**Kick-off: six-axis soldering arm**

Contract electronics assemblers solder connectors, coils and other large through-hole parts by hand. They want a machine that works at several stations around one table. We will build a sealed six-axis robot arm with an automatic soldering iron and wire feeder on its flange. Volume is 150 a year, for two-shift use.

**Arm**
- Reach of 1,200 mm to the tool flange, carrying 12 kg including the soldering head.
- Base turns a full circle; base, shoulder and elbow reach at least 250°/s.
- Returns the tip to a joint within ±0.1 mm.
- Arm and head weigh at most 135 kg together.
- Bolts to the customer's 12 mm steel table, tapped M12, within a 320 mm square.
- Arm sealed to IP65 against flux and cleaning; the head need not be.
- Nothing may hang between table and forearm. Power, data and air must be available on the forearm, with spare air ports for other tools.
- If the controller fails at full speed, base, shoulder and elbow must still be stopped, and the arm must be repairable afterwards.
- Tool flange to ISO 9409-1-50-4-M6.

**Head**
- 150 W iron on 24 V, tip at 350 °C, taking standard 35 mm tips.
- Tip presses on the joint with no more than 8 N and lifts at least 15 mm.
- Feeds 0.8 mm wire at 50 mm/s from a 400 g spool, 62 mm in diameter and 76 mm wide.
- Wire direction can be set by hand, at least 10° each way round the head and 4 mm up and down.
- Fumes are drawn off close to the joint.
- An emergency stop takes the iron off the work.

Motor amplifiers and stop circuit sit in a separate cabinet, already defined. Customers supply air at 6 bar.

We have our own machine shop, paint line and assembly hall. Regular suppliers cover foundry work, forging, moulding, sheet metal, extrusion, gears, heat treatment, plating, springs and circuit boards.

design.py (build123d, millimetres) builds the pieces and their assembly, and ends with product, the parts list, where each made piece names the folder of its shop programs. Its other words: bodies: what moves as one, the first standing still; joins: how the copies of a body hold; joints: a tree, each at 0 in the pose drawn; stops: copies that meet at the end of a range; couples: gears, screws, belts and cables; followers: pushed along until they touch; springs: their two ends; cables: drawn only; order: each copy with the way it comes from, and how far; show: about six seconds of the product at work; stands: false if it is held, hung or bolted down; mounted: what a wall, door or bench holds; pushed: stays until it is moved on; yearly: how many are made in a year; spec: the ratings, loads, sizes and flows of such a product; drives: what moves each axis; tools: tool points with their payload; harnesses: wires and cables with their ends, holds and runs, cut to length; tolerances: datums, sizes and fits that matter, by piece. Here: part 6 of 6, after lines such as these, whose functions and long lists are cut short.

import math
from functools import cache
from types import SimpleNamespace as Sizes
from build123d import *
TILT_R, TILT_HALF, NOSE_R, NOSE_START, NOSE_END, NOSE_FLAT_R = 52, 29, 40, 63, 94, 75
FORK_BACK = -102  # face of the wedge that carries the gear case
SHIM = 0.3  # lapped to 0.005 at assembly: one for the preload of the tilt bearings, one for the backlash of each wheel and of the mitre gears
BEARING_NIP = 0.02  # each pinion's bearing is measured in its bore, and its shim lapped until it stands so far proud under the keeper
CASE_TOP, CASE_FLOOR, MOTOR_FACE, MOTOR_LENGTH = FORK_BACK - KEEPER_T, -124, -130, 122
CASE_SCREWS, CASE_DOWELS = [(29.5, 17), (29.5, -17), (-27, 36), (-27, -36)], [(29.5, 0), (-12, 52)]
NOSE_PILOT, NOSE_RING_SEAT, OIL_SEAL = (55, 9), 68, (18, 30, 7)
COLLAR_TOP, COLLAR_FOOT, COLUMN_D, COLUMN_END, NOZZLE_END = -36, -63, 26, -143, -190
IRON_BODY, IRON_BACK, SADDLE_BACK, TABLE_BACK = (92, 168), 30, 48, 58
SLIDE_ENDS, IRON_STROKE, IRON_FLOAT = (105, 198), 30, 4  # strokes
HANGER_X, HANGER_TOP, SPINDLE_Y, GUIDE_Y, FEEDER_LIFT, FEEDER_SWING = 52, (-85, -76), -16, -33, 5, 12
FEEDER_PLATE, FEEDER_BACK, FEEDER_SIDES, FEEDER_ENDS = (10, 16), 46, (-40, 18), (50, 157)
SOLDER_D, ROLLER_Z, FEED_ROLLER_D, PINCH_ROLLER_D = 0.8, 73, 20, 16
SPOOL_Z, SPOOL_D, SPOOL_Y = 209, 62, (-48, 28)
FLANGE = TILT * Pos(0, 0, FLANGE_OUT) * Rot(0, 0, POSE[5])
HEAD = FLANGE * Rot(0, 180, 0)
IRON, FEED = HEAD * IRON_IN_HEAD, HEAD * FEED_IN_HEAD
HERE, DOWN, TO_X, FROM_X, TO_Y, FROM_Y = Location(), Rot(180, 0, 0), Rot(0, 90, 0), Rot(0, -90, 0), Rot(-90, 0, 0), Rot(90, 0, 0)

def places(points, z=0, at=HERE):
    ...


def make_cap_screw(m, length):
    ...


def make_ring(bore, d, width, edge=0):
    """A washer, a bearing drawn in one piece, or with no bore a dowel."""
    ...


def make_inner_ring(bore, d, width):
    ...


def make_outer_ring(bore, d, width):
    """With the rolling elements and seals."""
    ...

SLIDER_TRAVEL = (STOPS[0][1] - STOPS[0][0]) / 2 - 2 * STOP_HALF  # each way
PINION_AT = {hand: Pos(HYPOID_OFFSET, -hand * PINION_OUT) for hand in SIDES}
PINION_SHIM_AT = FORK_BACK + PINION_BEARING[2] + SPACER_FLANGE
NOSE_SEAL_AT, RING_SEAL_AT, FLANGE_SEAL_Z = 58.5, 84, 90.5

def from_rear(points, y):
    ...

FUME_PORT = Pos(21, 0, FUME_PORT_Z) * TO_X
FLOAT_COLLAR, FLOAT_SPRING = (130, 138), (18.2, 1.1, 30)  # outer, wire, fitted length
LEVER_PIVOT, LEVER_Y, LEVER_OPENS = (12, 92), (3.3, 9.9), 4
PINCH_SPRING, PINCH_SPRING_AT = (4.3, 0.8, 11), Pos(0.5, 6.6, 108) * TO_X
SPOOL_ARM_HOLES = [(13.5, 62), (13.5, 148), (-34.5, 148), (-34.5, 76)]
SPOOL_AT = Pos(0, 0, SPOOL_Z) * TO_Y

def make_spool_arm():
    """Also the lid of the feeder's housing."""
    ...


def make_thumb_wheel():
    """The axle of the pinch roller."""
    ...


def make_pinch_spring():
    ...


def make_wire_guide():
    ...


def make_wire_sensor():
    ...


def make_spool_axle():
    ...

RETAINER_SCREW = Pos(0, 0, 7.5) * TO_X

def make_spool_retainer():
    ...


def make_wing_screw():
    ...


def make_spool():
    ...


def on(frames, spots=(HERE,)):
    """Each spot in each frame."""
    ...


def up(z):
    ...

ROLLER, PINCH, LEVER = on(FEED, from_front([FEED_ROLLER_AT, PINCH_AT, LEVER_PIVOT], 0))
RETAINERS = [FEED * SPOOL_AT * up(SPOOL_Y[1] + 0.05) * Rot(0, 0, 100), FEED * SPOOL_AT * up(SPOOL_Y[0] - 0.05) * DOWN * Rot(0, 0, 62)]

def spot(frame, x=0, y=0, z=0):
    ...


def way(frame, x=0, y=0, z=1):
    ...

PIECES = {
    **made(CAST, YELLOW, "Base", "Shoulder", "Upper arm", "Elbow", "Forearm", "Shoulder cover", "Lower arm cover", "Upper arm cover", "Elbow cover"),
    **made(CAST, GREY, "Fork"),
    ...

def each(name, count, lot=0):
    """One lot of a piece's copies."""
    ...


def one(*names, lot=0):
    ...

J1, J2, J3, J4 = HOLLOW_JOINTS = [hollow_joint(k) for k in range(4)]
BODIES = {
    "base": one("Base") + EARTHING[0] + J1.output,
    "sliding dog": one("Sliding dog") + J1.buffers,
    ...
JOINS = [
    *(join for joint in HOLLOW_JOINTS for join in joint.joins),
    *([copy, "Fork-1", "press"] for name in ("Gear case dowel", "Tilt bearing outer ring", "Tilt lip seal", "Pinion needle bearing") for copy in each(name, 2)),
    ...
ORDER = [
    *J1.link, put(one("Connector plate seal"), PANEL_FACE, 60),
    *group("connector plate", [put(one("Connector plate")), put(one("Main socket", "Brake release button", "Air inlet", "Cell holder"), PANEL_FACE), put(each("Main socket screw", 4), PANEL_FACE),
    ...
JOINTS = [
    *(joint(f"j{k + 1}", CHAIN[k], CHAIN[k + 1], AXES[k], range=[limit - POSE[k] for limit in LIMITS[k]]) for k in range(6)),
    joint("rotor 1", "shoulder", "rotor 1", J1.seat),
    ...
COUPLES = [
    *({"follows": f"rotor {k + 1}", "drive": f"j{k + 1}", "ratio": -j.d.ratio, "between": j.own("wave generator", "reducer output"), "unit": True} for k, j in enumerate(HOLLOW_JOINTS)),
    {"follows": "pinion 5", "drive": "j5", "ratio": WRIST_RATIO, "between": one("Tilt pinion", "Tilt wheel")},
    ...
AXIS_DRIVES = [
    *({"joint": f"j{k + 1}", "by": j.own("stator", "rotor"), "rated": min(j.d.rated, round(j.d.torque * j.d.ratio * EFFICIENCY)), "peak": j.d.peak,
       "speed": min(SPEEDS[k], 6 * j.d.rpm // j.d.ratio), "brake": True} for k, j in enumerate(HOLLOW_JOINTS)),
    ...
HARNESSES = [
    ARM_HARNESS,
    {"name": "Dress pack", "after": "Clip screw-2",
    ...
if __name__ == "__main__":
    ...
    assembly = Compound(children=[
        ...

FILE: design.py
        FEED * PINCH_SPRING_AT * make_pinch_spring(),  # Pinch spring-1
        PINCH * make_thumb_wheel(),  # Thumb wheel-1
        PINCH * up(-2.5) * make_inner_ring(5, PINCH_ROLLER_D, 5),  # Pinch roller inner ring-1
        PINCH * up(-2.5) * make_outer_ring(5, PINCH_ROLLER_D, 5),  # Pinch roller outer ring-1
        PINCH * up(-LEVER_Y[0]) * make_ring(4.3, 9, 0.8),  # Pinch roller washer-1
        FEED * make_wire_guide(),  # Wire guide-1
        FEED * up(5.8) * make_ring(1, 1.56, 36),  # Guide tube-1
        FEED * make_wire_sensor(),  # Wire sensor-1
        FEED * Pos(0, FEEDER_BACK + 4) * FROM_Y * make_spool_arm(),  # Spool arm-1
        *[at * make_cap_screw(3, 10) for at in on(FEED, from_rear(SPOOL_ARM_HOLES, FEEDER_BACK + 4))],  # Spool arm screw
        FEED * SPOOL_AT * make_spool_axle(),  # Spool axle-1
        FEED * SPOOL_AT * up(FEEDER_BACK + 4) * make_cap_screw(5, 12),  # Spool axle screw-1
        FEED * SPOOL_AT * make_spool(),  # Spool-1
        FEED * SPOOL_AT * up(SPOOL_Y[0] + 3) * make_ring(44, 54, SPOOL_Y[1] - SPOOL_Y[0] - 6),  # Solder coil-1
        *[at * make_spool_retainer() for at in RETAINERS],  # Spool retainer
        *[at * RETAINER_SCREW * up(24) * Rot(0, 0, 80) * make_wing_screw() for at in RETAINERS],  # Wing screw
    ])


def close_holes(spots):
    return [{"at": spot(at), "size": "H7", "position": 0.02} for at in spots]


product = {
    "name": "Six-axis arm with iron soldering head",
    "yearly": 150,
    "pieces": PIECES,
    "bodies": BODIES,
    "joins": JOINS,
    "joints": JOINTS,
    "couples": COUPLES,
    "drives": AXIS_DRIVES,
    "followers": [{"joint": "sliding dog", "between": one("Sliding dog", "Base"), "pushed": True}],
    "stops": [
        *({"joint": "sliding dog", "at": side * SLIDER_TRAVEL, "between": [J1.buffers[k], *J1.stops[k].block]} for k, side in enumerate((-1, 1))),
        *({"joint": "iron stroke", "at": at, "between": one("Slide table", "Slide body")} for at in (0, IRON_STROKE)),
        {"joint": "tip float", "at": 0, "between": one("Heater", "Iron top cap")},
        {"joint": "tip float", "at": IRON_FLOAT, "between": one("Heater collar", "Iron top cap")},
        {"joint": "feeder height", "at": -FEEDER_LIFT, "between": one("Hanger", "Spindle collar")},
        {"joint": "feeder height", "at": FEEDER_LIFT, "between": one("Guide rod", "Swivel arm")},
        *({"joint": "feeder swing", "at": at, "between": one("Swivel arm", "Swing pin")} for at in (-FEEDER_SWING, FEEDER_SWING)),
    ],
    "springs": [
        {"copy": "Tip force spring-1", "from": ["iron", spot(IRON, z=IRON_BODY[1])], "to": ["heater", spot(IRON, z=FLOAT_COLLAR[1])]},
        {"copy": "Pinch spring-1", "from": ["feeder", spot(FEED * PINCH_SPRING_AT)], "to": ["pinch lever", spot(FEED * PINCH_SPRING_AT, z=PINCH_SPRING[2])]},
    ],
    "tools": [{"on": "Tool flange-1", "at": spot(FLANGE), "payload_kg": 7.2}],  # 12 kg at most, less the head
    "cables": [{"d": SOLDER_D, "finish": "zinc steel",
                "through": [["feeder", spot(FEED, *at), way(FEED, *along)] for at, along in (((25.6, -14, SPOOL_Z - 10), (-0.4, 0.2, -1)), ((0, 0, 139), (0, 0, -1)), ((0, 0, 3), (0, 0, -1)))]}],
    "harnesses": HARNESSES,
    "order": ORDER,
    "show": [
        {"move": {"iron stroke": IRON_STROKE, "j2": -8, "j3": -8, "j5": 16}, "seconds": 0.8},
        {"move": {"j1": 45, "j2": 22, "j3": -24, "j4": 25, "j5": 4, "j6": 60}, "seconds": 1.5},
        {"move": {"iron stroke": 0}, "seconds": 0.4},
        {"move": {"wire feed": -120, "spool": 45}, "seconds": 0.7},
        {"move": {"iron stroke": IRON_STROKE}, "seconds": 0.4},
        {"move": {"j1": -35, "j2": 5, "j3": -14, "j4": -25, "j5": 10, "j6": -70}, "seconds": 1.5},
        {"move": {"j1": 0, "j2": 0, "j3": 0, "j4": 0, "j5": 0, "j6": 0}, "seconds": 1},
        {"move": {"iron stroke": 0, "wire feed": -240, "spool": 90}, "seconds": 0.7},
    ],
    "stands": False,
    "mounted": ["Base-1", *each("Floor bolt", 3)],
    "spec": {"grams": 121800, "ip": 65, "mates": [["Tool flange-1", "PCD 50"]],  # arm 117 kg, head 4.8 kg; only the arm is sealed
             "hot": {"Tip-1": 350}, "flows": [{"of": "air", "in": spot(HEAD, z=NOZZLE_END + 3), "out": spot(HEAD * FUME_PORT, z=7), "bore": 5}]},
    "tolerances": {
        "Fork": {"features": close_holes(places(CASE_DOWELS, FORK_BACK + 2))
                 + [{"at": spot(at, 10, 0, PINION_SHIM_AT + SHIM - BEARING_NIP), "place": 0.03} for at in PINION_AT.values()]},
        "Gear case": {"features": close_holes(places(CASE_DOWELS, CASE_TOP - 2))},
        "Tilt housing": {"features": close_holes([up(NOSE_SEAL_AT)])},
        "Nose": {"features": [{"at": spot(up(NOSE_START - 1)), "d": NOSE_PILOT[0] - 0.02, "size": "h6"}]},
        "together": [["Tilt wheel", "Tilt trunnion"], ["Tilt trunnion", "Tilt housing"], ["Roll wheel", "Roll shaft"]],  # screwed up, line-reamed and kept as sets
    },
}
